**Folding ball camera drone**

**Who and why**
- Children from 8 and beginners who want a first drone with a live picture. It travels in a bag, so it closes into a ball that protects itself.
- We make 50,000 a year, in two colour schemes a season from one set of tools.

**Size and flight**
- Closed: passes a 100 mm round opening. Open: at most 200 mm across.
- Mass ready to fly: 60 g.
- Flight: 0.08 h (4.8 minutes) from one 3.7 V lithium cell, at 17 W in hover.
- Payload: only its camera, 640 x 480, live to a phone by Wi-Fi.
- Control and picture reach 30 m.

**Use**
- Opens and closes by hand, without tools. Stays open or closed when dropped 100 mm.
- Drifting into a wall at 0.5 m/s must not stop a propeller.
- Propellers stop within 0.5 s of a blockage or a lost signal.
- Dry rooms and calm gardens, 5 to 35 °C.

**Must fit**
- Our 2.4 GHz hand controller.
- Our USB charging lead, with a keyed two-pin BT2.0 socket, 4.4 x 8 x 6.2 mm. The cell is charged off the drone.

**Safety**
- EN 71-1 and EN IEC 62115. The battery is reached only with a tool, and no loose fastener comes off with it.

**Cost**
- US$12 ex works for the drone, without controller and charger.

**Who makes it**
- We are a toy and hobby electronics firm with a toolroom, moulding hall, board assembly and paint line. Regular suppliers do turning, die casting, sheet metal, springs, foam, extrusion, printing and catalogue parts.

**Design reasoning**

**What 60 g has to carry**

The energy comes first. 17 W for 0.08 h is 1.36 Wh, or 368 mAh at 3.7 V. But this drone takes 5.96 A to hover, and 5.96 A x 0.08 h is 477 mAh. A 400 mAh cell, 2.6 g lighter and in a lower bay, would last only 0.4 Ah / 5.6 A = 4.3 minutes. So I take a 500 mAh pouch cell: 37 x 20 x 9.5 mm and 13.1 g with its protection board. Four small motors add about 13 g. That leaves some 34 g for everything else, so walls must be near 1 mm.

The cost aim settles the drive. A brushless motor needs a three-phase driver. A coreless brushed motor needs one MOSFET and a diode, and can turn the propeller without gears. I choose 7 x 20 mm cans of 3.3 g. Cans of 8.5 mm weigh about 5 g each. The extra 7 g would raise hover power by about 15% (mass ratio 1.10 to the power 1.5), and flight time has no slack for that.

**Four loops that make a ball**

The arms themselves should be the ball's skin. Arms that swing flat on upright pins make a disc or a bundle, and leave the propellers bare. Arms hinged at the bottom and folding upward put the open rotors close to the floor, or need long legs. So I hinge four arms on a hub at the top, and they fold 81 degrees down round a narrow column. The column flares into a base with the cell and camera.

Four arms share the girth, so on a ball of 44 mm radius none can be wider than 44 x √2 = 62 mm. A 44 mm propeller fits inside such a loop. I also size the ball at the full 100 mm. The span then reaches 199 mm, and the shells, some 37 g, grow by 29%, or 11 g. Even with the larger rotors hover power rises by about 10%. I stay at 44 mm radius.

Each rotor sits 40 mm outside its hinge, 87 mm from its neighbour. The shaft points down, so thrust presses the propeller onto the shaft and the can against its shoulder in the arm. Both friction fits are loaded the safe way. Hover takes 1.39 A x 0.63 mN m/A = 0.9 mN m a rotor, and the motor is rated at 1.2. Full throttle on a fresh cell takes 2.1 A, or 1.3 mN m, so it is for short bursts only. The controller cuts back at 2.4 A.

In plan the loop lies outside the blade circle all round its outer side. At the tip it comes down to the blades' level, 3.4 mm from them. A rib under each side, up to 1.3 mm deep, stiffens it.

**Holding an arm at both ends**

Full thrust from a fresh cell is 29 g, or 0.28 N. At 40 mm that is 11 N mm, and it lifts the arm against its open stop. Two shoulders on the arm's root bear on ledges in the hub, so flying does not load the latch.

The latch only has to hold the arm's weight, about 3 N mm, and knocks. Opening springs would need a catch at every arm to keep the ball shut. A friction hinge slackens with wear. I use a pointed cam on the root, with a sprung plunger that drives the arm to the nearer stop. The spring gives 5.2 N at the stops. There the cam lifts the plunger 3.0 mm per radian, so the spring alone holds with 16 N mm. Friction should raise the torque to start it to about 30 N mm, still to be tested. The crest lies 1.57 mm higher, at 10.3 N. Passing it stores 7.75 N x 1.57 mm = 12 mJ, while an 8 g arm falling 100 mm brings 8 mJ. The 0.4 mm wire then carries 820 MPa x 1.31 for curvature = 1,070 MPa, against some 0.56 x 2,200 = 1,230 MPa that drawn spring wire stands under a steady load. Fatigue isn't shown: it has to be worked out for the wire's grade and a set number of folds.

The four springs seat on one cross-shaped retainer in the hub, where their thrusts cancel. The flight board holds it down.

**Cell, camera and leads**

The hub cannot take the cell, because plungers and springs fill its middle. The base gives it a bay of 38 x 20.6 mm and 10.5 mm high, 1 mm more than the cell. A foam pad, squeezed from 1.5 to 1 mm, fills that gap, so the room to swell has still to be checked against the pad's solid height. The cell lies low and comes out through a door in the underside. The drone's socket hangs on a lead that draws 25 mm out, so both halves can be gripped. The door is opened at every charge, so its M1.6 screw runs in a brass insert. The screw is waisted, and a nylon washer keeps it on the door.

The camera has a 24-way flexible tail, which should stay short. Its Wi-Fi board therefore sits in the base, above the cell's roof, and only four thin link leads and two supply leads climb the column to the hub. Each motor's pair runs in the hollow arm and passes the hinge beside the cam. Silicone beads anchor these leads in the hub. Each motor has a current shunt, and a separate switch can part all four from the cell.

**1.55 million small mouldings**

One drone has 31 mouldings, so injection moulding is the only sensible route. Shells are ABS with about a degree of draft. Propellers are PP, which bends before it breaks. Lamp lenses are clear polystyrene, and plungers are acetal, for low friction against the ABS cam. The hub needs four slides for the pivot holes; the arm and the flared body need one each. The screw at the arm's tip is slanted, and I have its holes drilled in a jig to save another slide.

The dark bands on the arms and the cap on the hub are separate painted pieces. A new colour scheme changes paint, and no tool. Tapping screws go straight into plastic, and the pivot screw is its own hinge pin: a plain shank through the arm, with 3.5 mm of thread in the far cheek.

**Putting it together**

Each motor goes into its holder, the holder onto the arm, then the trim. The retainer, springs, plungers and arms go into the hub. The flight board is laid over the lead ends and soldered from above. The arms are drawn out 4.5 mm while the cover goes on, the cap follows, and four screws from below clamp cap, cover, board and hub. Then come pivots, silicone, flared body, camera, the fitted base, the cell and the propellers. A propeller pulls off by hand. A dead motor means opening the hub, cutting two silicone beads and unsoldering two leads, which I accept to save four connectors.

**Against the brief**

- Closed size: met, about 89 mm over the feet. The arm tips reach about 2 mm below the feet, or 5 mm with the longer loops, so the closed ball rests on them.
- Open size: met, about 175 mm, or 180 mm with the longer loops.
- Mass: missed. My estimate is 71 g, to be weighed. Walls near 1 mm can't give up 11 g, and the changes below add some 1 g. So I ask the buyer: will about 72 g do?
- Hover power: missed. Four motors at 1.39 A and 0.4 A of electronics make 5.96 A, or 22.1 W. At 72 g it is 6.07 A, or 22.5 W: the same question.
- Flight time: not shown. 0.5 Ah / 5.96 A is 5.0 minutes, and at 72 g 0.5 Ah / 6.07 A is 4.9 minutes. That is only 3% above the need, and it spends the cell's whole nominal charge. What the cell gives at 6 A and 5 °C, while it can still hover the drone, has to be worked out from its discharge curves, then flown at the final mass. If that falls short, it needs a larger cell, which adds mass.
- One 3.7 V cell, and a 640 x 480 camera as the only payload: met.
- Range of 30 m, and pairing with the hand controller: to be tested.
- Folding without tools: met, with a condition. The blades must first be set by hand, all leaning one way, at 100 to 130 or 50 to 80 degrees to the arm. Set straight across, they can meet each other.
- Drop of 100 mm: missed by estimate on one arm, otherwise to be tested. The detent covers an arm's own 8 mJ, but a landing on one arm can bring far more, up to 70 mJ, or 71 mJ at 72 g. Each hinge needs a catch, sized for that blow, that locks the open arm; it adds mass.
- Wall at 0.5 m/s: missed by estimate. Some 2.3 N on the tip closes the 3.4 mm gap, which 71 g brings at about 0.33 m/s. A stiffer loop costs mass. So the tip must stand 2.5 mm further out, as 0.5 m/s takes a gap of 3.4 x 0.5 / 0.33 = 5.2 mm, and the other 0.7 mm allows for a softer, longer loop and for 72 g. Out there the ball's curve leaves the tip about a third of its height, 2.2 of 7.0 mm, so its section and its screw have to be worked out anew. The loop's stiffness is an estimate, so a drift into a wall must prove the new gap.
- Stop within 0.5 s: to be tested. The firmware is to cut all motors once any one has stayed at its own limit of 2.4 A for 0.2 s, and on signal loss. The motors have no brake, so the time the propellers coast must be worked out as well; if it is too long, the drive needs a braking stage.
- Dry rooms and calm gardens, 5 to 35 °C, EN 71-1 and EN IEC 62115: to be tested. The tool-only door with its captive screw is met.
- Charging lead: met, with the BT2.0 plug on the cell, drawn to mate with a 4.4 x 8 x 6.2 mm socket.
- Two colour schemes from one set of tools: met.
- 50,000 a year: the processes suit it, but the capacity isn't shown. Cavities, press hours and assembly time have to be worked out for 31 mouldings and 35 screws a drone.
- US$12: not costed. Brushed direct drive, tapping screws, pivots running in plastic and few slides serve it, but a priced parts list has still to be drawn up.

Three more weak spots remain. Thrust to weight is 4 x 29 / 71 = 1.6 on a full cell, and falls to 1.2 at 3.5 V, so climbs get lazy near the end. At 72 g both are 1% lower, and outside short bursts the current limit below, 1.7 A a motor, holds even a full cell to 4 x 29 x (1.7 / 2.1) / 72 = 1.3. Full throttle can draw 8.9 A through a connector rated for 9 A. Beside a lithium cell that is too close, so the controller holds it to 7.2 A (80%), except for short bursts, whose length a heating test has still to set. The video chip's pinout and signal levels must also be checked against its data sheet before boards are ordered.

Not yet in the model that follows, and holding up its release:
- catches and longer loops
- the buyer's answer on mass and power

design.py (build123d, millimetres) builds the pieces and their assembly, and ends with product, the parts list, where each made piece names the folder of its shop programs. Its other words: bodies: what moves as one, the first standing still; joins: how the copies of a body hold; joints: a tree, each at 0 in the pose drawn; holds_by: the pair that keeps a setting, or hand, or load; lifted: off the floor for this move; flexible: thin and springy; stops: copies that meet at the end of a range; followers: pushed along until they touch; springs: their two ends; cables: drawn only; order: each copy with the way it comes from, and how far; show: about six seconds of the product at work; in_place: wound, tied or threaded where it sits; yearly: how many are made in a year; spec: the ratings, loads, sizes and flows of such a product; turn: leaves its place by turning; aside: pushed off its place meanwhile; drives: what moves each axis; tools: tool points with their payload; balances: it walks, flies, swims or balances. Part 1 of 2:

FILE: design.py
"""Folding ball quadcopter with a Wi-Fi camera."""
import functools
import math

from build123d import *


# ---- All mouldings. Heights count from the floor; on an arm, x counts from the centre line, with the arm open.
WALL = 1
DRAFT, RIB_DRAFT = 1.0, 0.6
GAP, LEAD_IN = 0.1, 0.3  # between mouldings that are fixed to each other, and the chamfer that guides them together
BALL_R, BALL_Z = 44, 33
ARM_ANGLES = (-45, 45, 135, 225)  # front right, rear right, rear left, front left
ARM_DROPS = (0, 0, 0, 8)
FACE_ANGLES = (-90, -30, 30, 90, 150, 210)  # the six sides of column and base

# ---- Screws
MICRO_D, MICRO_L, MICRO_HEAD, MICRO_HEAD_H, MICRO_PILOT, MICRO_CLEAR = 1.2, 3.5, 2.0, 0.5, 0.95, 1.3
SCREW_D, SCREW_HEAD, SCREW_HEAD_H, SCREW_PILOT, SCREW_CLEAR, SCREW_WELL, BOSS_D = 1.4, 2.6, 0.9, 1.1, 1.6, 3.0, 3.1
SHORT_L, LONG_L = 4, 6
PIVOT_D, PIVOT_L, PIVOT_THREAD, PIVOT_HEAD, PIVOT_HEAD_H, PIVOT_PILOT, PIVOT_BORE = 1.7, 15, 3.5, 3.2, 1.0, 1.35, 1.9
PIVOT_SEAT, PIVOT_WELL = 6.3, 3.8

# ---- Hinge and detent
HINGE_X, HINGE_Z, FOLD = 21.5, 64.8, 81
KNUCKLE_W, BARREL_R, CHEEK_T = 10, 4.55, 1.55
CHEEK_R, LEDGE_R = 2.6, 2.9  # the knuckle's cheeks are cut back to pass the hub's stop ledges
HEEL = (1.72, -4.5)  # meets the ledge from below when the ball is shut
KNUCKLE_FRONT = [(3.0, -3.2), (5.2, 1.0), (5.4, 9.8)]
CAM_T, CAM_FLANK_R, CAM_TIP_R = 2.2, 3.8, 1.2
CAM_OFFSET, CAM_LEAN = 2.7, 58  # the centre of the first flank, from the hinge and from the plunger's line
PLUNGER_W, PLUNGER_L, PLUNGER_PLAY, SPIGOT_D, SPIGOT_L = 2.4, 5.2, 0.3, 1.4, 1.2
SPRING_D, SPRING_WIRE, SPRING_COILS, SPRING_FREE, SPRING_FITTED = 2.4, 0.4, 10, 9.2, 7.6
TROUGH_X, TROUGH_END, TROUGH_W = 8.15, 15.2, PLUNGER_W + PLUNGER_PLAY
EAR_X, EAR_L, SEAT_WALL = 9.5, 1.5, 1.2  # the retainer's ears lie in the troughs' walls, and its ribs seat the springs
RETAINER_Z = HINGE_Z + TROUGH_W / 2


def polar(radius, angle):
    return radius * math.cos(math.radians(angle)), radius * math.sin(math.radians(angle))


def on_flank(fold, radius):
    """How far from the hinge a circle on the plunger's line lies when it touches the cam's first flank; from inside, if its radius is negative."""
    along, aside = polar(CAM_OFFSET, CAM_LEAN - fold)
    return along + math.sqrt((CAM_FLANK_R + radius) ** 2 - aside**2)


NOSE_R = PLUNGER_W / 2
CAM_REST = on_flank(0, NOSE_R) - NOSE_R
CAM_RISE = on_flank(FOLD / 2, -CAM_TIP_R) + CAM_TIP_R - CAM_REST
PLUNGER_X = HINGE_X - CAM_REST - PLUNGER_L
SPRING_X = PLUNGER_X - SPRING_FITTED


def swung(point, angle):
    """Where a point (x, z), given from the hinge, lies once the arm has folded by angle."""
    c, s = math.cos(math.radians(angle)), math.sin(math.radians(angle))
    return point[0] * c + point[1] * s, point[1] * c - point[0] * s


# ---- Arm: a patch of the ball, cut out along the rotor axis. Corners are (x, y) or (x, y, radius), for one side.
BALL_CENTRE = Vector(0, 0, BALL_Z)
PATCH_X, PATCH_Z = swung((-HINGE_X, BALL_Z - HINGE_Z), -FOLD)
PATCH_CENTRE = Vector(HINGE_X + PATCH_X, 0, HINGE_Z + PATCH_Z)
TRIM_T = 0.95
SKIN_R, SEAT_R, UNDER_R = BALL_R - 0.2, BALL_R - TRIM_T, BALL_R - 2.65
GUARD_Z = 70  # the height at which the outlines hold
ARCH_Z, ARCH_R = 54.3, 110  # the lower edge of the tip
LAND_X, LAND_R = 86.9, 62  # the inner face that keeps that edge blunt
ROOT_X, TRIM_X, WIDEST_X = 21.7, 35.3, 62.9
GUARD_OUTER = [(ROOT_X, 7.1), (26.8, 7.1, 3), (TRIM_X, 12.9), (WIDEST_X, 29.2, 5), (86.4, 13.7, 4.5), (87.6, 0, 60)]
GUARD_INNER = [(58, 0), (58, 3.1), (41, 3.1, 2.2), (41, 12.2, 1), (63, 26.2, 2), (85.3, 12.4, 1), (86.3, 0, 60)]
SLOTS = [[(29.6, 4.3, 0.4), (33.5, 3.3), (39.7, 3.3, 0.8), (39.7, 5.3, 0.8), (33.5, 5.3)],
         [(31, 7.7, 0.4), (34.5, 7.0), (39.6, 7.0, 0.8), (39.6, 9.1, 0.8), (34.8, 9.1)]]
WING_RELIEF = [(ROOT_X, 71.05), (24.8, 69.6)]  # the root's wings ride over the hub cover
MOTOR_X, MOTOR_D, MOTOR_L, MOTOR_Z, SHAFT_D, SHAFT_L = 61.5, 7, 20, 57.8, 1, 4.5  # 7 x 20 coreless motor
POD_AF, POD_TOP, POD_BOTTOM, POD_DRAFT, HEAD_DRAFT = 9.7, 76, 64.2, 1.5, 6
RISER_X = 59.4  # the holder's beam rises from the inner side of the pod
POD_BORE, POD_LAND, POD_GRIP, CRUSH_W = MOTOR_D + 0.1, 3, 0.2, 0.5  # six crush ribs grip the can
BADGE = [(58.6, 0), (58.6, 1.5), (61.6, 3.7), (64.7, 1.9), (64.7, 0)]  # the pod's top, which shows through the trim
WINDOW_X, WINDOW_W = 55, 2.8
BEAM_W, BEAM_R = 6, UNDER_R - WALL
CHANNEL_W, CHANNEL_R = BEAM_W - 2 * WALL, SEAT_R - WALL  # the way of the motor leads
TRIM_SCREWS = [(38.1, 11.6, 78.8), (38.1, -11.6, 78.8)]  # x, y and the height of the seat
TIP_X, TIP_Z, TIP_SLOPE, TIP_PAD_T, TIP_PAD_Z = 86.7, 60.5, 15, 0.9, 58.8  # the seat of the third, whose boss stays high above the blades
TIP_SCREW = Pos(TIP_X, 0, TIP_Z) * Rot(0, 90 - TIP_SLOPE, 0)
RIB = [(26.6, 5.3), (28.8, 5.3), (30.7, 8.0), (34.8, 9.5), (41, 12.9), (WIDEST_X, 26.4, 1), (82, 14.9), (82, 16.2), (WIDEST_X, 28.5, 4), (35.5, 12.3), (26.6, 6.2)]  # ribs under each side of the loop
RIB_DEEPEST, RIB_DEPTH, RIB_R = (48, 19.5), 1.3, 42.5  # they carry a push on the tip
TRIM_PAD_D, TRIM_PAD_T, TRIM_WELL, MICRO_BOSS = 3.3, 0.7, 2.2, 2.6
HOLDER_SCREWS, CUP_D, CUP_T = [(37.5, 76.1), (51, 77.8)], 4.7, 0.9  # x and the height of the seat, and the cup round the arm's boss

# ---- Propeller: radius, chord and thickness at each station
PROP_Z, PROP_HUB_D, PROP_TOP, PROP_NOSE = 54.4, 4.2, 2.8, 2.3
# Before folding, all blades are set by hand to lean one way, anywhere from 100 to 130 or 50 to 80 degrees to the arm; the flare then turns them clear
PROP_PARKS = (106, 102)  # A and B
PROP_BORE = 0.95  # across the flats of a hexagon, into which the 1 mm shaft beds
PROP_PITCH = 32
BLADE_EDGE = 0.5  # edges and blades are thick enough to fill
BLADE = [(1.2, 2.8, 1.1), (4.5, 4.4, 1), (8, 5.8, 0.95), (12, 6.6, 0.9), (16, 6.8, 0.9), (19.5, 5.8, 0.9), (21.3, 4, 0.85), (22, 2.2, 0.8)]  # 3.4 inside the guard

# ---- Hub, cover and cap
HUB_HALF, HUB_NOSE, NOSE_DRAFT, HUB_EDGE_Z, HUB_TOP_Z = 22.5, 26, 6, 64.7, 68
HUB_FLOOR_Z, HUB_FLOOR_HALF = 62.4, 17.5
LOBE_X, LOBE_Z, LOBE_R = 22.1, 63.7, 3.4
BAY_X, BAY_W = 16.4, 10.3
WEB_Y, WEB_Z = 5.3, 66.9  # webs that tie each hinge to the column
NOTCH_X, NOTCH_LIP_Z, NOTCH_RIM, NOTCH_STEP = 19.3, 70.3, 0.6, 0.1
LEAD_Y, LEAD_SLOT = 2.95, 1.0
MOTOR_LEAD, ANCHOR_X, ANCHOR_L, ANCHOR_H, ANCHOR_LEAD = 0.7, 15.8, 1, 2, 0.5  # 28 AWG, and the bead that holds it
COLUMN_A, COLUMN_SEAM = 8, 43.4  # half the width across flats
COLUMN_SCREW_X, SPIGOT_H, DUCT_W, DUCT_L = 4.3, 2, 5, 11.4
DECK_Z = COLUMN_SEAM + SPIGOT_H
CAP_SCREW_X, COVER_SCREW_Y, HUB_SEAT_Z = 15.6, 16.3, 65.3
CAP_R, CAP_CORNER, CAP_WAIST, DOME_R, TERRACE_R = BALL_R + 0.15, 18.3, 14.9, 12.3, 13.6
CAP_SEAT_R = CAP_R - WALL
BUTTON_R, BUTTON_RING, TONGUE_W, TONGUE_L = 4.1, 2.8, 2.4, 6.6
BUTTON_SLOT = 1.0
FLIGHT_Z, FLIGHT_HALF, FLIGHT_CORNER, BOARD_T = 67.3, 15.2, 20, 0.8
SWITCH_SIZE, KEY_D, KEY_H, KEY_TRAVEL, STEM_D = (3.9, 2.9, 1.5), 1.8, 0.5, 0.2, 1.6
FOAM_SIZE, FOAM_ARCH, FOAM_AT = (6, 4, 3), (3, 0.9), (-5.5, -0.5)  # span, height and thickness; its arch clears the 2.5 x 2 x 0.95 barometer

# ---- Flared body and base: half the width across flats, and height
FLARE = [(COLUMN_A, COLUMN_SEAM), (8.9, 34.5), (10.8, 26.7), (16.3, 18.5)]
RIM_TOP, RIM_SEAM, RIM_BOTTOM = (26.8, 12.3), (27.4, 9.5), (27.1, 6.9)
RIM_BLEND, RIDGE_BLEND = 1.5, 0.8  # round the top of the rim, and down the six ridges of column, flare and base
SOLE, SOLE_T = (21.5, 2.4), 1.1
FLOOR_Z = SOLE[1] + SOLE_T
VENT_X, VENT_D, VENT_PITCH, VENTS = 19.2, 1.2, 3, 4
FEET, FOOT_D = [(0, -24.3), (27.8, 0), (0, 24.3), (-27.8, 0)], 5.4
LAMP_ANGLES, LENS_L, LENS_H, LENS_Z, LENS_RIBS = (-30, 30, 150, 210), 17, 3.3, 9.4, 5
LENS_EAR, LENS_EAR_T, LENS_BACK = 1.2, 1, 25.3
LAMP_X, LAMP_L, LAMP_H, LAMP_Z = 22, 10, 5, 7
CAMERA_Z, CAMERA_HOLE, CAMERA_RING, CAMERA_TAB = 8.5, 4.8, 6.2, 7
CAMERA_FRONT, CAMERA_BARREL, CAMERA_BLOCK = 27, 3.4, (6, 2.4, 6)
BASE_SCREWS = [(x, y) for x in (-13, 13) for y in (-22.6, 22.6)]
LIPS = [(-90, 7), (-90, -7), (90, 7), (90, -7), (-30, 11.2), (30, -11.2), (150, 11.2), (210, -11.2)]  # side, and place along it
CELL_SIZE, CELL_SWELL = (20, 37, 9.5), 1  # 952035 pouch cell with the protection board at its end, and its room to swell
BAY_HALF = CELL_SIZE[1] / 2 + 0.5
CELL_BAY = [(-10.3, -BAY_HALF), (10.3, -BAY_HALF), (16.5, -7.2), (16.5, 7.2), (10.3, BAY_HALF), (-10.3, BAY_HALF)]  # with a side pocket for the plug
ROOF_Z = FLOOR_Z + CELL_SIZE[2] + CELL_SWELL
ROOF_FRONT, ROOF_REAR, POCKET_FRONT, BAY_END_Z = -11, 15, -5, 12.2  # the roof shields the cell from the Wi-Fi board, and is open beyond
ROOF_BEVEL = (1, 0.6)  # width and depth, where the rear right lamp's leads pass between the roof and the flare
DOOR_LAP, DOOR_SCREW_X, DOOR_EAR, DOOR_TABS, DOOR_TAB_W, DOOR_TAB_L = 0.8, 20, 4.6, (-9, 9), 4, 1.2
DOOR_SCREW, DOOR_SCREW_CLEAR, TAB_RAMP, INSERT_HOLE, INSERT_L = (1.6, 5, 3.2, 1.3), 1.8, 0.3, 2.6, 3  # M1.6 screw in a heat-set insert
WAIST_D, WAIST_L, KEEPER_D, KEEPER_BORE, KEEPER_T = 1.1, 2, 3.2, 1.3, 0.4  # a washer behind the screw's thread keeps it on the door
INSERT_Z = FLOOR_Z + KEEPER_T
CELL_PAD = (12, 14, 1.5)  # the cell squeezes it by a third
SOCKET_SIZE, SOCKET_AT, PLUG_SIZE, PLUG_IN, PLUG_GRIP = (4.4, 8, 6.2), (14, -1.5), (3.2, 8.7, 5), 4.2, 0.02  # BT2.0 two-pin connector
LINK_SOCKET, LINK_AT, LINK_PLUG, LINK_IN = (6, 2.9, 4.25), (0, 8.3), (5, 1.9, 5), 3  # JST SH four-pin connector
WIFI_OUTLINE = [(-10.6, -10.2), (10.6, -10.2), (10.6, 12), (9.5, 14.6), (-9.5, 14.6), (-10.6, 12)]
WIFI_PEGS, PEG_D, PEG_HOLE = [(-8.6, 1.5), (8.6, 3)], 1.4, 1.6
TAPE_SIZE, PAD_R = (12, 16, 1), 0.6
TAPE_Z = ROOF_Z + WALL
WIFI_Z = TAPE_Z + TAPE_SIZE[2]

UP = (Align.CENTER, Align.CENTER, Align.MIN)
DOWN = (Align.CENTER, Align.CENTER, Align.MAX)
HINGE_PLANE = Plane((HINGE_X, 0, HINGE_Z), x_dir=(1, 0, 0), z_dir=(0, -1, 0))


# ---- Sketches and bodies that several pieces share
def both_sides(half):
    return half + [(x, -y, *r) for x, y, *r in reversed(half) if y]


def outline(corners):
    """A polygon; a corner's third number is its radius."""
    area = sum(a[0] * b[1] - a[1] * b[0] for a, b in zip(corners, corners[1:] + corners[:1]))
    with BuildSketch() as sketch:
        Polygon(*[c[:2] for c in (corners if area > 0 else corners[::-1])], align=None)
        for x, y, *radius in corners:
            if radius:
                fillet(sketch.vertices().sort_by_distance((x, y, 0))[0], radius[0])
    return sketch.sketch


def oblong(x0, x1, width, y=0):
    return outline([(x0, y - width / 2), (x1, y - width / 2), (x1, y + width / 2), (x0, y + width / 2)])


def hexagon(apothem, turn=0, x=0, radius=None):
    corners = [polar(apothem / math.cos(math.radians(30)), turn + 60 * k) for k in range(6)]
    return outline([(x + a, b, radius) if radius else (x + a, b) for a, b in corners])


def square(half, turn=0):
    return outline([polar(half * math.sqrt(2), turn + 45 + 90 * k) for k in range(4)])


def grown(sketch, amount):
    with BuildSketch() as larger:
        add(sketch)
        offset(amount=amount, kind=Kind.INTERSECTION)
    return larger.sketch


def prism(sketch, z0, z1, angle=0, true_at=None):
    """The sketch from z0 up to z1, narrowing upward by angle, and at its true size at z0 or true_at."""
    with BuildPart() as body:
        extrude(Pos(0, 0, z0) * sketch, z1 - z0, dir=(0, 0, 1))
        if angle:
            sides = [f for f in body.faces() if abs(f.normal_at().Z) < 0.5]
            draft(sides, Plane.XY.offset(z0 if true_at is None else true_at), angle)
    return body.part


def post(x, y, d, z0, z1, angle=0):
    """A round boss or core pin, d across at z0 and narrowing toward z1 by angle."""
    plane = Plane((x, y, z0), x_dir=(0.6, 0.8, 0), z_dir=(0, 0, 1 if z1 > z0 else -1))
    if angle:
        return Solid.make_cone(d / 2, d / 2 - abs(z1 - z0) * math.tan(math.radians(angle)), abs(z1 - z0), plane)
    return Solid.make_cylinder(d / 2, abs(z1 - z0), plane)


def along_hinge(d, y0, y1):
    return Solid.make_cylinder(d / 2, y1 - y0, Plane((HINGE_X, y0, HINGE_Z), x_dir=(0, 0, 1), z_dir=(0, 1, 0)))


def ball(radius, centre):
    return Solid.make_sphere(radius, Plane(centre, x_dir=(0, 0, -1), z_dir=(0, 1, 0)))


def across(sketch, width, plane=Plane.XZ):
    """A side view, drawn out to width."""
    with BuildPart() as body:
        extrude(plane * sketch, width / 2, both=True)
    return body.part


def turned(shape, angles):
    return [Rot(0, 0, a) * shape for a in angles]


def six_sided(half_profile):
    """A six-sided body, from the section through the middle of one side."""
    with BuildPart() as body:
        add(Rot(0, 0, FACE_ANGLES[0]) * across(half_profile, 80))
        for angle in FACE_ANGLES[1:3]:
            add(Rot(0, 0, angle) * across(half_profile, 80), mode=Mode.INTERSECT)
    return body.part


def frustums(*levels, shape=hexagon):
    with BuildPart() as body:
        loft([Pos(0, 0, z) * shape(a) for a, z in levels], ruled=True)
    return body.part


# ---- Arm
def pod_head():
    return prism(hexagon(POD_AF / 2, 30, MOTOR_X), POD_TOP, 84, HEAD_DRAFT)


@functools.cache
def guard():
    """All that the arm covers from above: root, loop, stalk and pod head."""
    with BuildPart() as body:
        add(prism(outline(both_sides(GUARD_OUTER)), 50, 84, DRAFT, GUARD_Z))
        add(prism(outline(both_sides(GUARD_INNER)[1:]), 49, 85, -DRAFT, GUARD_Z), mode=Mode.SUBTRACT)
        for slot in SLOTS:
            for side in (1, -1):
                add(prism(outline([(x, side * y, *r) for x, y, *r in slot]), 49, 85), mode=Mode.SUBTRACT)
        add(pod_head())
    return body.part


def cam_lobe():
    """Two flanks that meet in a round tip, half way between the stops."""
    flank, tip = Vector(polar(CAM_OFFSET, CAM_LEAN - FOLD / 2)), Vector(CAM_REST + CAM_RISE - CAM_TIP_R, 0)
    blend = flank + (tip - flank).normalized() * CAM_FLANK_R
    with BuildSketch() as side:
        with BuildLine():
            RadiusArc((flank.X - math.sqrt(CAM_FLANK_R**2 - flank.Y**2), 0), blend, -CAM_FLANK_R)
            RadiusArc(blend, (CAM_REST + CAM_RISE, 0), -CAM_TIP_R)
            mirror(about=Plane.XZ)
        make_face()
    return Rot(0, 0, 180 + FOLD / 2) * side.sketch


def knuckle_side(cam):
    """Side view of a cheek of the knuckle, or of the cam between them, about the hinge."""
    heel_top = (HEEL[0], -math.sqrt(CHEEK_R**2 - HEEL[0] ** 2))
    neck = ROOT_X - HINGE_X
    with BuildSketch() as side:
        with BuildLine():
            Polyline(HEEL, *KNUCKLE_FRONT, (neck, 6.6), (neck, BARREL_R), (0, BARREL_R))
            RadiusArc((0, BARREL_R), (-BARREL_R, 0), -BARREL_R)
            if cam:
                RadiusArc((-BARREL_R, 0), (0, -BARREL_R), -BARREL_R)
                Line((0, -BARREL_R), HEEL)
            else:
                Line((-BARREL_R, 0), (-CHEEK_R, 0))
                RadiusArc((-CHEEK_R, 0), heel_top, -CHEEK_R)
                Line(heel_top, HEEL)
        make_face()
        if cam:
            add(cam_lobe())
    return side.sketch


def knuckle_slab(width, y=0):
    """A slice of the knuckle with its draft, width wide at the root."""
    return prism(oblong(10, 34, width, y), 59, 76, -RIB_DRAFT, WING_RELIEF[0][1])


def wing_relief():
    (x0, z0), (x1, z1) = WING_RELIEF
    return across(outline([(10, z0), (x0, z0), (x1, z1), (x1, 55), (10, 55)]), 24)


def lead_channel():
    with BuildPart() as channel:  # for the motor leads
        add(prism(oblong(25, MOTOR_X, CHANNEL_W), 68, 84))
        add(ball(CHANNEL_R, PATCH_CENTRE), mode=Mode.INTERSECT)
    return channel.part


def tip_arch():
    return Solid.make_cylinder(ARCH_R, 50, Plane((60, 0, ARCH_Z - ARCH_R), x_dir=(0, 0, -1), z_dir=(1, 0, 0)))


def loop_rib(side):
    """Deepest where a push on the tip bends the loop most, and running out toward the tip."""
    x, y = RIB_DEEPEST[0] - PATCH_CENTRE.X, side * RIB_DEEPEST[1]
    outward = Vector(x, y, math.sqrt(UNDER_R**2 - x**2 - y**2)) / UNDER_R
    with BuildPart() as rib:
        add(prism(outline([(a, side * b, *r) for a, b, *r in RIB]), 54, 82, -RIB_DRAFT, 76))
        add(ball(UNDER_R + 0.3, PATCH_CENTRE), mode=Mode.INTERSECT)
        add(ball(RIB_R, PATCH_CENTRE + outward * (UNDER_R - RIB_DEPTH - RIB_R)), mode=Mode.SUBTRACT)
    return rib.part


def at_tip(out, up):
    """A place (x, z), given along the tip screw from its seat, and across it."""
    x, z = swung((out, up), -TIP_SLOPE)
    return TIP_X + x, TIP_Z + z


def tip_boss():
    half = MICRO_BOSS / 2 + 0.1
    side = [(1 - MICRO_L, half), (-MICRO_L, half - 0.6), (-MICRO_L, -half), (-TIP_PAD_T, -half), (-TIP_PAD_T, half)]
    foot = at_tip(-MICRO_L, -half)[1]
    with BuildPart() as boss:  # on a bridge behind the band's notch
        add(prism(oblong(TIP_X - TIP_PAD_T - WALL, TIP_X, TRIM_PAD_D + 2 * (GAP + WALL)), foot, foot + 2 * half))
        add(ball(SEAT_R, PATCH_CENTRE), mode=Mode.INTERSECT)
        add(across(outline([at_tip(*corner) for corner in side]), 2 * half))
    return boss.part


def tip_block(depth, low, width):
    """What lies above low, and outside a face that is depth under the tip screw's seat."""
    top, foot = at_tip(-depth, 4), at_tip(-depth, (low - at_tip(-depth, 0)[1]) / math.cos(math.radians(TIP_SLOPE)))
    return across(outline([top, foot, (92, low), (92, top[1])]), width)


def tip_notch():
    return tip_block(TIP_PAD_T, TIP_PAD_Z - GAP, TRIM_PAD_D + 2 * GAP)


def tip_pad():
    """The trim's pad under the tip screw."""
    side = outline([at_tip(-2, TRIM_PAD_D / 2), at_tip(0.5, TRIM_PAD_D / 2), (TIP_X + 0.8, TIP_Z - 0.3), (TIP_X + 0.8, 56), (80, 56)])
    return tip_block(TIP_PAD_T, TIP_PAD_Z, TRIM_PAD_D) & across(side, 6)


def pivot_bore(end=6):
    """Through the knuckle, with a lead-in on the side of the screw's head."""
    mouth = KNUCKLE_W / 2
    lead_in = Pos(HINGE_X, 0, HINGE_Z) * Rot(-90, 0, 0) * post(0, 0, PIVOT_BORE + 2 * LEAD_IN, mouth, mouth - LEAD_IN - 0.1, 45)
    return along_hinge(PIVOT_BORE, -mouth, mouth) + lead_in + along_hinge(PIVOT_BORE + 2 * LEAD_IN, mouth, end)


@functools.cache
def make_arm(drilled=True):
    neck = ROOT_X - HINGE_X
    with BuildPart() as seat:  # room for the trim
        add(prism(oblong(TRIM_X - GAP, 95, 70), 45, 86))
        add([ball(SEAT_R, PATCH_CENTRE), prism(outline(both_sides(BADGE)[1:4] + both_sides(BADGE)[5:]), 77, 86)], mode=Mode.SUBTRACT)
    with BuildPart() as head:
        add(pod_head())
        add(ball(UNDER_R + 0.5, PATCH_CENTRE), mode=Mode.INTERSECT)
        add(prism(oblong(50, RISER_X + GAP, 14), 70, 84) & ball(UNDER_R, PATCH_CENTRE), mode=Mode.SUBTRACT)
    with BuildSketch() as hood:
        Circle(BARREL_R)
        Circle(BARREL_R - WALL, mode=Mode.SUBTRACT)
        add(oblong(-6, 0, 6, 3), mode=Mode.INTERSECT)
        add(outline([(0, BARREL_R - WALL), (neck + 1.1, BARREL_R - WALL), (neck + 1.2, 6.9), (neck, 6.6), (neck, BARREL_R), (0, BARREL_R)]))
    with BuildPart() as knuckle:
        add(across(knuckle_side(False), KNUCKLE_W + 2, HINGE_PLANE))
        add(prism(oblong(10, 34, KNUCKLE_W - 2 * CHEEK_T), 59, 76, RIB_DRAFT, WING_RELIEF[0][1]), mode=Mode.SUBTRACT)
        add(across(hood.sketch, KNUCKLE_W + 2, HINGE_PLANE))
        add(across(knuckle_side(True), KNUCKLE_W, HINGE_PLANE) & knuckle_slab(CAM_T))
        add(knuckle_slab(KNUCKLE_W), mode=Mode.INTERSECT)
    with BuildPart() as arm:
        add(guard())
        add(ball(SKIN_R, PATCH_CENTRE), mode=Mode.INTERSECT)
        add([ball(UNDER_R, PATCH_CENTRE) & post(LAND_X - LAND_R, 0, 2 * LAND_R, 40, 90), seat.part, wing_relief(), tip_arch()], mode=Mode.SUBTRACT)
        add(head.part)
        add([lead_channel(), post(MOTOR_X, 0, POD_BORE + 0.05, POD_TOP - 1, MOTOR_Z + MOTOR_L)], mode=Mode.SUBTRACT)
        add([knuckle.part, tip_boss(), loop_rib(1), loop_rib(-1)])
        add(tip_notch(), mode=Mode.SUBTRACT)
        if drilled:
            add(TIP_SCREW * post(0, 0, MICRO_PILOT, -MICRO_L - 1, 1), mode=Mode.SUBTRACT)
        add(prism(oblong(WINDOW_X, BADGE[0][0] - 0.3, WINDOW_W), 78, 85), mode=Mode.SUBTRACT)
        for x, y, z in TRIM_SCREWS:
            add(post(x, y, MICRO_BOSS, z - TRIM_PAD_T, z - MICRO_L - 0.3))
            add([post(x, y, TRIM_PAD_D + GAP, z - TRIM_PAD_T, z + 6), post(x, y, MICRO_PILOT, z, z - 9)], mode=Mode.SUBTRACT)
        for x, z in HOLDER_SCREWS:
            add(post(x, 0, MICRO_BOSS, z + CUP_T, z + 6) & ball(CHANNEL_R + 0.3, PATCH_CENTRE))
            add(post(x, 0, MICRO_PILOT, z - 1, z + 7), mode=Mode.SUBTRACT)
        add(pivot_bore(), mode=Mode.SUBTRACT)
    return arm.part


@functools.cache
def make_trim(drilled=True):
    with BuildPart() as trim:
        add(guard())
        add(ball(BALL_R, PATCH_CENTRE), mode=Mode.INTERSECT)
        add([ball(SEAT_R, PATCH_CENTRE), prism(oblong(10, TRIM_X, 70), 45, 86)], mode=Mode.SUBTRACT)
        add(prism(grown(outline(both_sides(BADGE)[1:4] + both_sides(BADGE)[5:]), GAP), 75, 86), mode=Mode.SUBTRACT)
        add(prism(oblong(WINDOW_X, MOTOR_X, WINDOW_W), 75, 86), mode=Mode.SUBTRACT)
        for x, y, z in TRIM_SCREWS:
            pad = post(x, y, TRIM_PAD_D, z - TRIM_PAD_T, z + 6) & ball(BALL_R - 0.3, PATCH_CENTRE)
            add(pad & guard())
            add(post(x, y, TRIM_PAD_D, z - TRIM_PAD_T, z) & ball(BALL_R - 0.3, PATCH_CENTRE))
            add([post(x, y, TRIM_WELL, z, z + 7), post(x, y, MICRO_CLEAR, z - 4, z + 1)], mode=Mode.SUBTRACT)
        add(tip_pad() & ball(BALL_R - 0.3, PATCH_CENTRE))
        if drilled:  # the slanted holes of the tip screw are drilled
            add([TIP_SCREW * post(0, 0, TRIM_WELL, 0, 3), TIP_SCREW * post(0, 0, MICRO_CLEAR, -2, 1)], mode=Mode.SUBTRACT)
    return trim.part


def holder_flap():
    """Side view, about the hinge, of the flap that closes the front of the knuckle."""
    low, bend, top = KNUCKLE_FRONT
    return [(low[0] + GAP, low[1]), (bend[0] + 0.4, bend[1]), (bend[0] + 0.55, top[1] + 1), (bend[0] + 1.6, top[1] + 1), (bend[0] + 1.4, bend[1] - 0.3), (low[0] + 1, low[1] - 0.3)]


@functools.cache
def make_motor_holder():
    start = HINGE_X + KNUCKLE_FRONT[2][0] + GAP
    with BuildPart() as holder:
        add(prism(oblong(start + 0.6, RISER_X, BEAM_W), 66, 84, -RIB_DRAFT, 80))
        add(ball(BEAM_R, PATCH_CENTRE), mode=Mode.SUBTRACT)
        add(across(outline(holder_flap()), KNUCKLE_W + 2, HINGE_PLANE) & knuckle_slab(KNUCKLE_W))
        add(prism(hexagon(POD_AF / 2, 30, MOTOR_X, 1.5), POD_TOP, 80) & prism(oblong(50, RISER_X, 14), POD_TOP, 80))
        add(ball(UNDER_R, PATCH_CENTRE), mode=Mode.INTERSECT)
        add(post(MOTOR_X, 0, MOTOR_D + 0.3, POD_TOP, 84, -DRAFT), mode=Mode.SUBTRACT)
        add(prism(hexagon(POD_AF / 2, 30, MOTOR_X, 1.5), POD_BOTTOM, POD_TOP, -POD_DRAFT, POD_TOP))
        add(post(MOTOR_X, 0, POD_BORE, POD_BOTTOM, POD_TOP + 1, -RIB_DRAFT), mode=Mode.SUBTRACT)
        crush = outline([((MOTOR_D - POD_GRIP) / 2, 0), (POD_BORE / 2 + 0.2, -CRUSH_W), (POD_BORE / 2 + 0.2, CRUSH_W)])
        add([Pos(MOTOR_X, 0) * rib for rib in turned(prism(crush, POD_BOTTOM, POD_BOTTOM + POD_LAND), FACE_ANGLES)])
        add(post(MOTOR_X, 0, MOTOR_D + 0.5, POD_BOTTOM, POD_BOTTOM + 0.8, 30), mode=Mode.SUBTRACT)
        for x, z in HOLDER_SCREWS:
            add(post(x, 0, CUP_D, z, z + 3, -DRAFT) & ball(BEAM_R + 0.4, PATCH_CENTRE))
            add([post(x, 0, MICRO_BOSS + 2 * GAP, z + CUP_T, z + 5), post(x, 0, MICRO_CLEAR, z - 1, z + 4)], mode=Mode.SUBTRACT)
    return holder.part


def blade_station(radius, hand):
    """The plane of a blade section: its x runs along the chord, toward the leading edge of an anticlockwise blade."""
    angle = min(math.degrees(math.atan(PROP_PITCH / (2 * math.pi * radius))), 36)
    return Plane((radius, 0, 0), x_dir=(0, *polar(1, hand * angle)), z_dir=(1, 0, 0))


def propeller(hand):
    """hand: 1 lifts when it turns anticlockwise from above, -1 clockwise."""
    sections = []
    for radius, chord, thick in BLADE:
        with BuildSketch(blade_station(radius, hand)) as section:
            with BuildLine():
                Polyline((-chord / 2, BLADE_EDGE / 2), (-chord / 2, -BLADE_EDGE / 2), (chord / 2, -BLADE_EDGE / 2), (chord / 2, BLADE_EDGE / 2))
                ThreePointArc((chord / 2, BLADE_EDGE / 2), (0, thick - BLADE_EDGE / 2), (-chord / 2, BLADE_EDGE / 2))
            make_face()
        sections.append(section.sketch)
    with BuildPart() as blade:
        loft(sections)
    with BuildPart() as prop:
        with Locations(Pos(0, 0, -PROP_NOSE) * Rot(0, 0, 90)):
            Cylinder(PROP_HUB_D / 2, PROP_NOSE + PROP_TOP, align=UP)
        fillet(prop.edges().sort_by(Axis.Z)[0], 0.9)
        add(turned(blade.part, (0, 180)))
        add(prism(hexagon(PROP_BORE / 2), MOTOR_Z - SHAFT_L - PROP_Z, PROP_TOP), mode=Mode.SUBTRACT)
        add(post(0, 0, SHAFT_D + 0.4, PROP_TOP, PROP_TOP - 0.4, 35), mode=Mode.SUBTRACT)
    return prop.part


def make_propeller_a():
    return propeller(1)


def make_propeller_b():
    return propeller(-1)


def make_plunger():
    """Lies along x, with the spring's shoulder at x = 0."""
    with BuildPart() as plunger:
        with BuildSketch(Plane.XZ):
            add(oblong(0, PLUNGER_L - PLUNGER_W / 2, PLUNGER_W))
            with Locations((PLUNGER_L - PLUNGER_W / 2, 0)):
                Circle(PLUNGER_W / 2)
        extrude(amount=PLUNGER_W / 2, both=True)
        with BuildSketch(Plane.YZ):
            Circle(SPIGOT_D / 2)
        extrude(amount=-SPIGOT_L)
        chamfer(plunger.edges().sort_by(Axis.X)[0], 0.2)
    return plunger.part


def make_spring(length=SPRING_FITTED):
    with BuildPart() as spring:
        Cylinder(SPRING_D / 2, length, align=UP)
        Cylinder(SPRING_D / 2 - SPRING_WIRE, length, align=UP, mode=Mode.SUBTRACT)
    return spring.part


# ---- Hub
HUB_SCREWS = [(CAP_SCREW_X, 0), (-CAP_SCREW_X, 0), (0, COVER_SCREW_Y), (0, -COVER_SCREW_Y)]


def hub_plan(inset=0):
    """The hub's four sides and four noses, which narrow downward."""
    with BuildPart() as body:
        add(prism(square(HUB_HALF - inset), 58, 78, -DRAFT, HUB_TOP_Z))
        add(prism(square(HUB_NOSE - inset, 45), 57, 79, -NOSE_DRAFT, HUB_TOP_Z - inset / WALL), mode=Mode.INTERSECT)
    return body.part


def hub_tray(inset=0):
    """All that lies above the hub's underside."""
    rise = (HUB_EDGE_Z - HUB_FLOOR_Z) / (HUB_HALF - HUB_FLOOR_HALF)
    edge = HUB_HALF + 2
    return frustums((HUB_FLOOR_HALF - inset / 2, HUB_FLOOR_Z + inset), (edge - inset / 2, HUB_FLOOR_Z + inset + rise * (edge - HUB_FLOOR_HALF)), (edge, 80), shape=square)


def lobe():
    """The rounded cheeks that hang under a hinge."""
    with BuildSketch() as side:
        with Locations((LOBE_X, LOBE_Z)):
            Circle(LOBE_R)
        add(outline([(LOBE_X - LOBE_R, LOBE_Z), (LOBE_X + LOBE_R, LOBE_Z), (HUB_NOSE + 0.5, HUB_TOP_Z), (LOBE_X - LOBE_R - 0.1, HUB_TOP_Z)]))
    return across(side.sketch, 28)


def hub_bay():
    """Room for a knuckle above the hub's floor, between the two stop ledges."""
    with BuildPart() as ledges:
        add(prism(oblong(10, HINGE_X, BAY_W + 2), HUB_FLOOR_Z - 1, HINGE_Z))
        add([along_hinge(2 * LEDGE_R, -8, 8), prism(oblong(9, 30, KNUCKLE_W - 2 * CHEEK_T + 0.1), 60, 66)], mode=Mode.SUBTRACT)
    with BuildPart() as bay:
        add(prism(oblong(BAY_X, 32, BAY_W), HUB_FLOOR_Z, 79, -RIB_DRAFT))
        add(ledges.part, mode=Mode.SUBTRACT)
        add(prism(oblong(TROUGH_END, BAY_X + 1, TROUGH_W), HUB_FLOOR_Z, HINGE_Z - TROUGH_W / 2))  # lets the cam pass
    return bay.part


def under_bay():
    """Room for a knuckle below the ledges, whose undersides slope as the heel does when the ball is shut."""
    tip, root = swung(HEEL, FOLD), swung((HEEL[0], 0), FOLD)
    floor = HUB_FLOOR_Z - HINGE_Z
    side = outline([(BAY_X - HINGE_X, -7), (10, -7), (10, root[1]), root, tip, (BAY_X - HINGE_X, floor)])
    return across(side, BAY_W, HINGE_PLANE)


def trough():
    """Guides a detent's plunger and spring; the retainer lies in its top, on two notches."""
    return (prism(oblong(SPRING_X, BAY_X + 1, TROUGH_W), HINGE_Z - TROUGH_W / 2, 79, -RIB_DRAFT)
            + prism(oblong(EAR_X - GAP, EAR_X + EAR_L + GAP, 2 * LEAD_Y), RETAINER_Z, 79, -RIB_DRAFT))


def pivot_holes(end=16):
    """Well and clearance hole in the one cheek; pilot hole in the other, pointed to keep its wall."""
    tip = PIVOT_SEAT - PIVOT_L - GAP
    point = Pos(HINGE_X, 0, HINGE_Z) * Rot(-90, 0, 0) * post(0, 0, PIVOT_PILOT, tip, tip - 0.4, 45)
    return [along_hinge(PIVOT_WELL, PIVOT_SEAT, end) + along_hinge(PIVOT_BORE, 4, PIVOT_SEAT), along_hinge(PIVOT_PILOT, tip, -4) + point]


def pivot_boss(d, y0, y1):
    with BuildSketch() as side:
        Circle(d / 2)
        add(outline([(-d / 2, 0), (-d / 2 - 0.1, -5), (d / 2 + 0.1, -5), (d / 2, 0)]))
    return Pos(0, (y0 + y1) / 2, 0) * across(side.sketch, y1 - y0, HINGE_PLANE)


def column_bore():
    return prism(hexagon(COLUMN_A - WALL), DECK_Z + WALL, WEB_Z + 0.05, -RIB_DRAFT)


def duct():
    return Rot(0, 0, 90) * oblong(-DUCT_L / 2, DUCT_L / 2, DUCT_W)


@functools.cache
def make_hub():
    wall_x = BAY_X - WALL - 0.1
    guide = 2 * LEAD_Y - LEAD_SLOT
    with BuildPart() as station:  # what stands inside the hub at each hinge
        add(prism(oblong(wall_x, 32, BAY_W + 2 * WALL + 0.3), 60, FLIGHT_Z + BOARD_T, RIB_DRAFT, FLIGHT_Z + BOARD_T))
        add(prism(oblong(NOTCH_X - 1, 32, BAY_W + 2 * WALL + 0.3), 60, 78, RIB_DRAFT, FLIGHT_Z + BOARD_T))
        add(prism(oblong(TROUGH_X, BAY_X, guide), 60, FLIGHT_Z, RIB_DRAFT, FLIGHT_Z))
        add([pivot_boss(PIVOT_WELL + 2 * WALL, 5.5, 16), pivot_boss(PIVOT_PILOT + 2 * WALL + 0.2, -14, -5.5)])
        for side in (1, -1):
            add(prism(oblong(3, BAY_X, WALL + 0.2, side * WEB_Y), 60, WEB_Z, RIB_DRAFT, WEB_Z))
            add(prism(oblong(wall_x - 1, BAY_X + 0.1, LEAD_SLOT, side * LEAD_Y), 59, 79, -RIB_DRAFT, HUB_FLOOR_Z), mode=Mode.SUBTRACT)
    with BuildPart() as room:
        add(hub_plan(WALL))
        add(hub_tray(WALL), mode=Mode.INTERSECT)
        add(turned(station.part, ARM_ANGLES), mode=Mode.SUBTRACT)
        add(prism(hexagon(COLUMN_A + 0.4), 60, WEB_Z, RIB_DRAFT, WEB_Z), mode=Mode.SUBTRACT)
        add([post(x, y, SCREW_WELL + 2 * WALL + 0.2, 61, FLIGHT_Z, DRAFT) for x, y in HUB_SCREWS], mode=Mode.SUBTRACT)
    with BuildPart() as hub:
        add(hub_tray())
        add(turned(lobe(), ARM_ANGLES))
        add(hub_plan(), mode=Mode.INTERSECT)
        add(ball(BALL_R - WALL, BALL_CENTRE), mode=Mode.INTERSECT)
        add(prism(hexagon(COLUMN_A, radius=RIDGE_BLEND), COLUMN_SEAM, HUB_FLOOR_Z + 0.4, -RIB_DRAFT))
        add([room.part, column_bore()], mode=Mode.SUBTRACT)
        # The column's foot: a socket for the flared body, and a deck with two bosses and the leads' duct
        add([prism(hexagon(COLUMN_A - WALL), COLUMN_SEAM - 1, DECK_Z), prism(duct(), COLUMN_SEAM, DECK_Z + 2)], mode=Mode.SUBTRACT)
        add([post(side * COLUMN_SCREW_X, 0, BOSS_D + 0.2, DECK_Z + WALL, DECK_Z + SHORT_L - 0.4, DRAFT) for side in (1, -1)])
        for cut in (hub_bay(), under_bay(), trough(), *pivot_holes()):
            add(turned(cut, ARM_ANGLES), mode=Mode.SUBTRACT)
        for x, y in HUB_SCREWS:
            add([post(x, y, SCREW_WELL, 61, HUB_SEAT_Z), post(x, y, SCREW_CLEAR, 61, FLIGHT_Z + 1)], mode=Mode.SUBTRACT)
        for side in (1, -1):
            add(post(side * COLUMN_SCREW_X, 0, SCREW_PILOT, COLUMN_SEAM, DECK_Z + SHORT_L), mode=Mode.SUBTRACT)
    return hub.part


def make_retainer():
    """Closes the four troughs and seats the springs, whose thrusts cancel in it. The flight board holds it down."""
    with BuildPart() as cross:
        with BuildSketch():
            Rectangle(2 * TROUGH_END, PLUNGER_W)
            Rectangle(PLUNGER_W, 2 * TROUGH_END)
            fillet([v for v in vertices() if abs(v.X) < PLUNGER_W and abs(v.Y) < PLUNGER_W], 0.8)
            with PolarLocations(EAR_X + EAR_L / 2, 4):
                Rectangle(EAR_L, 2 * LEAD_Y - LEAD_SLOT)
        extrude(amount=FLIGHT_Z - RETAINER_Z)
        with BuildSketch():
            Rectangle(2 * SPRING_X, SEAT_WALL)
            Rectangle(SEAT_WALL, 2 * SPRING_X)
            with PolarLocations(SPRING_X - SEAT_WALL / 2, 4):
                Rectangle(SEAT_WALL, PLUNGER_W)
        extrude(amount=HINGE_Z - SPRING_D / 2 - RETAINER_Z)
    return cross.part


def cap_outline(more=0):
    """Six corners, with hollow sides between them."""
    with BuildSketch() as sketch:
        with BuildLine():
            for k in range(6):
                ThreePointArc(polar(CAP_CORNER + 1.3 * more, 60 * k), polar(CAP_WAIST + more, 60 * k + 30), polar(CAP_CORNER + 1.3 * more, 60 * k + 60))
        make_face()
    return sketch.sketch


@functools.cache
def make_hub_cover():
    top = FLIGHT_Z + BOARD_T
    with BuildPart() as cover:
        add(prism(square(HUB_HALF + 0.03), 62, 78))
        add(prism(square(HUB_NOSE - 0.1, 45), 61, 79), mode=Mode.INTERSECT)
        add(ball(BALL_R, BALL_CENTRE), mode=Mode.INTERSECT)
        add(ball(BALL_R - WALL, BALL_CENTRE), mode=Mode.SUBTRACT)
        # Ledge under the cap, and lips inside the hub's sides
        bays = turned(prism(oblong(NOTCH_X - WALL - 0.15, 32, BAY_W + 2 * WALL + 0.5), 60, 79), ARM_ANGLES)
        add((prism(cap_outline(WALL + GAP), 66, 78) & ball(BALL_R - 0.4, BALL_CENTRE)) - ball(CAP_SEAT_R - WALL, BALL_CENTRE) - bays)
        lip = (prism(oblong(HUB_HALF - 2 * WALL - GAP, HUB_HALF - WALL - GAP, 8), 64, 78) & ball(BALL_R - 0.4, BALL_CENTRE)) - ball(BALL_R - 2.2, BALL_CENTRE)
        add(turned(lip, (0, 90, 180, 270)))
        add(turned(prism(oblong(NOTCH_X - WALL, NOTCH_X + 1, BAY_W - 0.2), NOTCH_LIP_Z, 78) & ball(BALL_R - 0.4, BALL_CENTRE), ARM_ANGLES))
        for x, y in HUB_SCREWS[2:]:
            add(post(x, y, BOSS_D, top, 78, -RIB_DRAFT) & ball(BALL_R - 0.5, BALL_CENTRE))
            add(post(x, y, SCREW_PILOT, top, HUB_SEAT_Z + LONG_L + 0.7), mode=Mode.SUBTRACT)
        add(prism(cap_outline(GAP), 66, 79) - ball(CAP_SEAT_R, BALL_CENTRE), mode=Mode.SUBTRACT)
        add(post(0, 0, 2 * TERRACE_R + 0.8, 66, 79), mode=Mode.SUBTRACT)
        add([post(x, y, BOSS_D + 0.4, 66, 79) for x, y in HUB_SCREWS[:2]], mode=Mode.SUBTRACT)
        add(turned(prism(oblong(NOTCH_X, 32, BAY_W + 0.2), 60, 79), ARM_ANGLES), mode=Mode.SUBTRACT)
        rim = prism(oblong(NOTCH_X - NOTCH_RIM, 32, BAY_W + 0.2 + 2 * NOTCH_RIM), 62, 79) - ball(BALL_R - NOTCH_STEP, BALL_CENTRE)  # a step frames each notch
        add(turned(rim, ARM_ANGLES), mode=Mode.SUBTRACT)
    return cover.part


def button_slot():
    """The slot that frees the button and its tongue."""
    with BuildSketch() as slot:
        Circle(BUTTON_R + BUTTON_SLOT)
        with Locations(*[(side * (TONGUE_W + BUTTON_SLOT) / 2, TONGUE_L - 2) for side in (1, -1)]):
            SlotCenterToCenter(4, BUTTON_SLOT, rotation=90)
        Circle(BUTTON_R, mode=Mode.SUBTRACT)
        Rectangle(TONGUE_W, TONGUE_L + 2, align=(Align.CENTER, Align.MIN), mode=Mode.SUBTRACT)
    return slot.sketch


KEY_TOP = FLIGHT_Z + BOARD_T + SWITCH_SIZE[2] + KEY_H


@functools.cache
def make_cap():
    top = FLIGHT_Z + BOARD_T
    terrace_z = BALL_Z + math.sqrt(CAP_R**2 - TERRACE_R**2) + 0.02
    with BuildPart() as cap:
        add(prism(cap_outline(), 66, 79))
        add(ball(CAP_R, BALL_CENTRE), mode=Mode.INTERSECT)
        add(ball(CAP_SEAT_R, BALL_CENTRE), mode=Mode.SUBTRACT)
        # The flat terrace round the dome, and the ring under it
        add((post(0, 0, 2 * TERRACE_R + 0.6, terrace_z - 1.3, 78) - post(0, 0, 2 * DOME_R - 1.6, 70, 79)) & ball(CAP_R - 0.4, BALL_CENTRE))
        add(post(0, 0, 2 * TERRACE_R + 1, terrace_z, 79) - post(0, 0, 2 * DOME_R, terrace_z, 79, 25), mode=Mode.SUBTRACT)
        add(prism(button_slot(), 70, 79), mode=Mode.SUBTRACT)
        add(post(0, 0, 2 * BUTTON_RING + 0.5, 76.85, 79) - post(0, 0, 2 * BUTTON_RING - 0.5, 76, 80), mode=Mode.SUBTRACT)
        add(post(0, 0, STEM_D, KEY_TOP, 76.6, -DRAFT))
        for x, y in HUB_SCREWS[:2]:
            add(post(x, y, BOSS_D, top, 78, -RIB_DRAFT) & ball(CAP_R - 0.5, BALL_CENTRE))
            add(post(x, y, SCREW_PILOT, top, HUB_SEAT_Z + LONG_L + 0.7), mode=Mode.SUBTRACT)
    return cap.part


# ---- Flared body and base
def flare_section(inset=0):
    """Through the middle of two opposite sides: the outside, or the room inside it."""
    top, upper, lower, crease = FLARE
    with BuildSketch() as section:
        with BuildLine():
            neck = ThreePointArc(top, upper, lower)
            TangentArc(lower, crease, tangent=neck % 1)
            Polyline(crease, RIM_TOP, RIM_SEAM, (RIM_SEAM[0] + 0.6, 6.5), (0, 6.5), (0, 47), (top[0] - 0.06, 47), top)
        make_face()
        fillet(section.vertices().sort_by_distance((*RIM_TOP, 0))[0], RIM_BLEND)
        mirror(about=Plane.YZ)
        if inset:
            offset(amount=-inset, kind=Kind.INTERSECTION)
        add(outline([(-30, RIM_SEAM[1]), (30, RIM_SEAM[1]), (30, COLUMN_SEAM), (-30, COLUMN_SEAM)]), mode=Mode.INTERSECT)
    return section.sketch


def side_plane(angle, distance, z):
    """Faces out from the side at that angle; its x runs along the rim and its y up."""
    return Plane((*polar(distance, angle), z), x_dir=(*polar(1, angle + 90), 0), z_dir=(*polar(1, angle), 0))


def lens_outline(more=0):
    return outline([(x * (LENS_L / 2 + more), y * (LENS_H / 2 + more), 1.2) for x, y in ((-1, -1), (1, -1), (1, 1), (-1, 1))])


def lens_windows():
    with BuildPart() as windows:
        for angle in LAMP_ANGLES:
            extrude(side_plane(angle, LENS_BACK + 0.2, LENS_Z) * lens_outline(GAP / 2), 4)
    return windows.part


def camera_tab(more, back):
    """The tongue of the flared body that carries the camera."""
    half = CAMERA_TAB / 2 + more
    with BuildSketch() as face:
        Circle(half)
        add(oblong(-half, half, 3, 1.5))
    with BuildPart() as tab:
        extrude(side_plane(-90, back, CAMERA_Z) * face.sketch, RIM_SEAM[0] - 0.1 + 9 * more - back)
    return tab.part


def camera_hole(end=30):
    with BuildPart() as hole:
        with BuildSketch(side_plane(-90, CAMERA_FRONT - CAMERA_BARREL + 1, CAMERA_Z)):
            Circle(CAMERA_HOLE / 2)
        extrude(amount=end - CAMERA_FRONT + CAMERA_BARREL - 1)
        with BuildSketch(side_plane(-90, RIM_TOP[0] + 0.1, CAMERA_Z)):
            Circle(CAMERA_RING / 2)
        extrude(amount=end - RIM_TOP[0] - 0.1)
    return hole.part


def vents():
    row = [post(VENT_X, VENT_PITCH * (k - (VENTS - 1) / 2), VENT_D, 13, 20) for k in range(VENTS)]
    return [vent for hole in row for vent in turned(hole, FACE_ANGLES)]

@functools.cache
def make_flared_body():
    with BuildPart() as body:
        add(six_sided(flare_section()))
        fillet([e for e in body.edges() if abs((e @ 0).Z - (e @ 1).Z) > GAP], RIDGE_BLEND)
        add(prism(hexagon(COLUMN_A - WALL - GAP), COLUMN_SEAM, DECK_Z, DRAFT))  # spigot
        chamfer(body.edges().group_by(Axis.Z)[-1], LEAD_IN)
        add(six_sided(flare_section(WALL)) - prism(square(20), COLUMN_SEAM - WALL, 50), mode=Mode.SUBTRACT)
        add([prism(hexagon(COLUMN_A - 2 * WALL - GAP), COLUMN_SEAM - 2, DECK_Z - WALL), prism(duct(), COLUMN_SEAM, DECK_Z + 1)], mode=Mode.SUBTRACT)
        add([post(side * COLUMN_SCREW_X, 0, SCREW_CLEAR, COLUMN_SEAM, DECK_Z + 1) for side in (1, -1)], mode=Mode.SUBTRACT)
        for x, y in BASE_SCREWS:
            add(post(x, y, BOSS_D, RIM_SEAM[1], 16, -DRAFT) & six_sided(flare_section(WALL / 2)))
            add(post(x, y, SCREW_PILOT, RIM_SEAM[1], RIM_SEAM[1] + SHORT_L - 0.4), mode=Mode.SUBTRACT)
        add(camera_tab(0, RIM_SEAM[0] - 1.6) & (prism(square(40), 0, RIM_SEAM[1]) + six_sided(flare_section())))
        add([camera_hole(), lens_windows(), *vents()], mode=Mode.SUBTRACT)
    return body.part


def door_outline(more):
    with BuildSketch() as door:
        add(grown(outline(CELL_BAY), DOOR_LAP + more))
        with Locations((DOOR_SCREW_X - 3, 0)):
            SlotCenterToCenter(6, DOOR_EAR + 2 * more)
    return door.sketch


def base_rooms():
    """The inside of the base, the hollows of its feet, and room for the camera and the body's tongue."""
    block_y, front = CAMERA_FRONT - CAMERA_BARREL, Rot(0, 0, FACE_ANGLES[0])
    return [frustums((SOLE[0] - 0.1, FLOOR_Z), (RIM_BOTTOM[0] - WALL, RIM_BOTTOM[1] + 0.75), (RIM_SEAM[0] - WALL, RIM_SEAM[1])),
            *[post(x, y, FOOT_D - 2 * WALL - 0.7, 1.2, 8, -DRAFT) for x, y in FEET],
            front * prism(oblong(SOLE[0] - 1, block_y + 0.2, CAMERA_BLOCK[0] + 0.4), CAMERA_Z - CAMERA_BLOCK[2] / 2, 9),
            front * prism(oblong(block_y, RIM_SEAM[0] - 1, CAMERA_HOLE + 0.2), CAMERA_Z - CAMERA_HOLE / 2 - GAP, 9),
            camera_tab(GAP, RIM_SEAM[0] - 1.7)]


@functools.cache
def make_base():
    seam_z, bay = RIM_SEAM[1], outline(CELL_BAY)
    outside = frustums(SOLE, RIM_BOTTOM, RIM_SEAM, shape=functools.partial(hexagon, radius=RIDGE_BLEND))
    with BuildPart() as holder:  # two slotted posts for a lamp board, which also back the lens
        for side in (1, -1):
            add(prism(oblong(LAMP_X - WALL - GAP, LENS_BACK - 0.05, 2, side * LAMP_L / 2), FLOOR_Z - 0.5, 10.6, RIB_DRAFT, 10.6))
        add(prism(oblong(LAMP_X - GAP, LAMP_X + BOARD_T + GAP, LAMP_L + 2 * GAP), LAMP_Z, 12, -RIB_DRAFT), mode=Mode.SUBTRACT)
        add(frustums((SOLE[0], SOLE[1] + 0.4), (RIM_BOTTOM[0], RIM_BOTTOM[1] + 0.4), (RIM_BOTTOM[0], 12)).rotate(Axis.Z, 30), mode=Mode.INTERSECT)
    with BuildPart() as housing:  # round the cell bay
        add(prism(grown(bay, SOLE_T), FLOOR_Z - 0.1, ROOF_Z + WALL, RIB_DRAFT, ROOF_Z))
        roof = housing.faces().sort_by(Axis.Z)[-1]
        chamfer(roof.edges().sort_by_distance((*polar(LAMP_X, LAMP_ANGLES[1]), TAPE_Z))[0], *ROOF_BEVEL, reference=roof)
    with BuildPart() as base:
        add(outside)
        with BuildPart(mode=Mode.PRIVATE) as foot:
            Cone(FOOT_D / 2 - 0.1, FOOT_D / 2 + 0.05, RIM_BOTTOM[1] + 0.3, align=UP)
            fillet(foot.edges().sort_by(Axis.Z)[0], 1)
        add([Pos(x, y) * foot.part for x, y in FEET])
        add(base_rooms(), mode=Mode.SUBTRACT)
        # Lips that locate the flared body, screw wells and lamp holders
        for angle, y in LIPS:
            lip = prism(oblong(RIM_SEAM[0] - 2 * WALL - 0.4, RIM_SEAM[0] - WALL - 0.4, 2.2, y), RIM_BOTTOM[1], seam_z + 1, RIB_DRAFT, seam_z + 1)
            add(turned(lip + prism(oblong(RIM_SEAM[0] - 2 * WALL, RIM_BOTTOM[0] - 0.3, 2, y), RIM_BOTTOM[1] + 0.2, seam_z), [angle]))
        for x, y in BASE_SCREWS:
            add(post(x, y, SCREW_WELL + 2 * WALL + 0.2, seam_z, SOLE[1], -DRAFT) & outside)
            add([post(x, y, SCREW_WELL, seam_z - 1, 1, -DRAFT), post(x, y, SCREW_CLEAR, 3, seam_z + 1)], mode=Mode.SUBTRACT)
        add(turned(holder.part, LAMP_ANGLES))
        add(lens_windows(), mode=Mode.SUBTRACT)
        # Cell bay, open downward, with the seat of the door
        add(housing.part)
        add(prism(door_outline(WALL + 0.15), FLOOR_Z - 0.1, FLOOR_Z + WALL))
        add(post(DOOR_SCREW_X, 0, 2 * INSERT_HOLE, FLOOR_Z, INSERT_Z + INSERT_L + 1.1 + SOLE_T, RIB_DRAFT))
        add([post(x, y, PEG_D, TAPE_Z, WIFI_Z + BOARD_T) for x, y in WIFI_PEGS])
        add([prism(bay, 1, ROOF_Z, RIB_DRAFT, ROOF_Z), prism(door_outline(0.15), 1, FLOOR_Z)], mode=Mode.SUBTRACT)
        add(prism(oblong(CELL_BAY[1][0] + 0.1, CELL_BAY[1][0] + 1.25, SOCKET_SIZE[1], SOCKET_AT[1]), FLOOR_Z + 0.5, ROOF_Z + 0.2, -RIB_DRAFT))  # parts cell and socket
        add([post(DOOR_SCREW_X, 0, KEEPER_D + 0.3, FLOOR_Z, INSERT_Z), post(DOOR_SCREW_X, 0, INSERT_HOLE, INSERT_Z, INSERT_Z + INSERT_L + 1.1, RIB_DRAFT)], mode=Mode.SUBTRACT)
        add([prism(slot, FLOOR_Z, ROOF_Z + 2, -RIB_DRAFT) for slot in tab_slots()], mode=Mode.SUBTRACT)
        add(bay_ends(), mode=Mode.SUBTRACT)
    return base.part


def tab_slots():
    return [oblong(CELL_BAY[0][0] - 3.4, CELL_BAY[0][0] + 0.4, DOOR_TAB_W + 0.6, y) for y in DOOR_TABS]


def bay_ends():
    """Where the bay has no roof: its ends stay clear of the flare, and the front one passes the camera's tail and the socket with its leads."""
    x, end = CELL_BAY[1][0] + 1.5, BAY_HALF + 3
    front = outline([(-14, -end), (19, -end), (19, POCKET_FRONT), (x, POCKET_FRONT), (x, ROOF_FRONT), (-14, ROOF_FRONT)])
    return [prism(opening, BAY_END_Z, TAPE_Z + 1) for opening in (front, oblong(-14, 19, end - ROOF_REAR, (end + ROOF_REAR) / 2))]


def make_door():
    edge = CELL_BAY[0][0] - DOOR_LAP
    with BuildPart() as door:  # two ramped tabs hook into the base, and a screw shuts it
        extrude(Pos(0, 0, SOLE[1]) * door_outline(0), SOLE_T)
        for y in DOOR_TABS:
            add(Pos(edge, y, FLOOR_Z) * across(outline([(-DOOR_TAB_L, TAB_RAMP), (0, 0), (WALL, 0), (WALL, SOLE_T), (-DOOR_TAB_L, SOLE_T)]), DOOR_TAB_W))
        with Locations((DOOR_SCREW_X, 0, SOLE[1])):
            Cylinder(DOOR_SCREW_CLEAR / 2, SOLE_T, align=UP, mode=Mode.SUBTRACT)
    return door.part


def make_lens():
    """Its back lies at z = 0, and its ribbed face looks along z."""
    face = RIM_BOTTOM[0] + 0.1 - LENS_BACK
    with BuildPart() as lens:
        extrude(lens_outline(), face)
        extrude(oblong(-LENS_L / 2 - LENS_EAR, LENS_L / 2 + LENS_EAR, 1.8), LENS_EAR_T)
        with BuildSketch(Plane.YZ):
            with Locations((0, face)), GridLocations(LENS_H / (LENS_RIBS + 1), 0, LENS_RIBS, 1):
                RegularPolygon(0.2, 4)
        extrude(amount=LENS_L, both=True, mode=Mode.SUBTRACT)
    return lens.part


# ---- Boards and pads
def flight_outline():
    cut = FLIGHT_CORNER * math.sqrt(2) - FLIGHT_HALF
    return both_sides([(FLIGHT_HALF, cut), (cut, FLIGHT_HALF), (-cut, FLIGHT_HALF), (-FLIGHT_HALF, cut)])


FLIGHT_TURN = ARM_ANGLES[0]  # the board's x points along the front right arm
FLIGHT_HOLES = [polar(math.hypot(x, y), math.degrees(math.atan2(y, x)) - FLIGHT_TURN) for x, y in HUB_SCREWS]
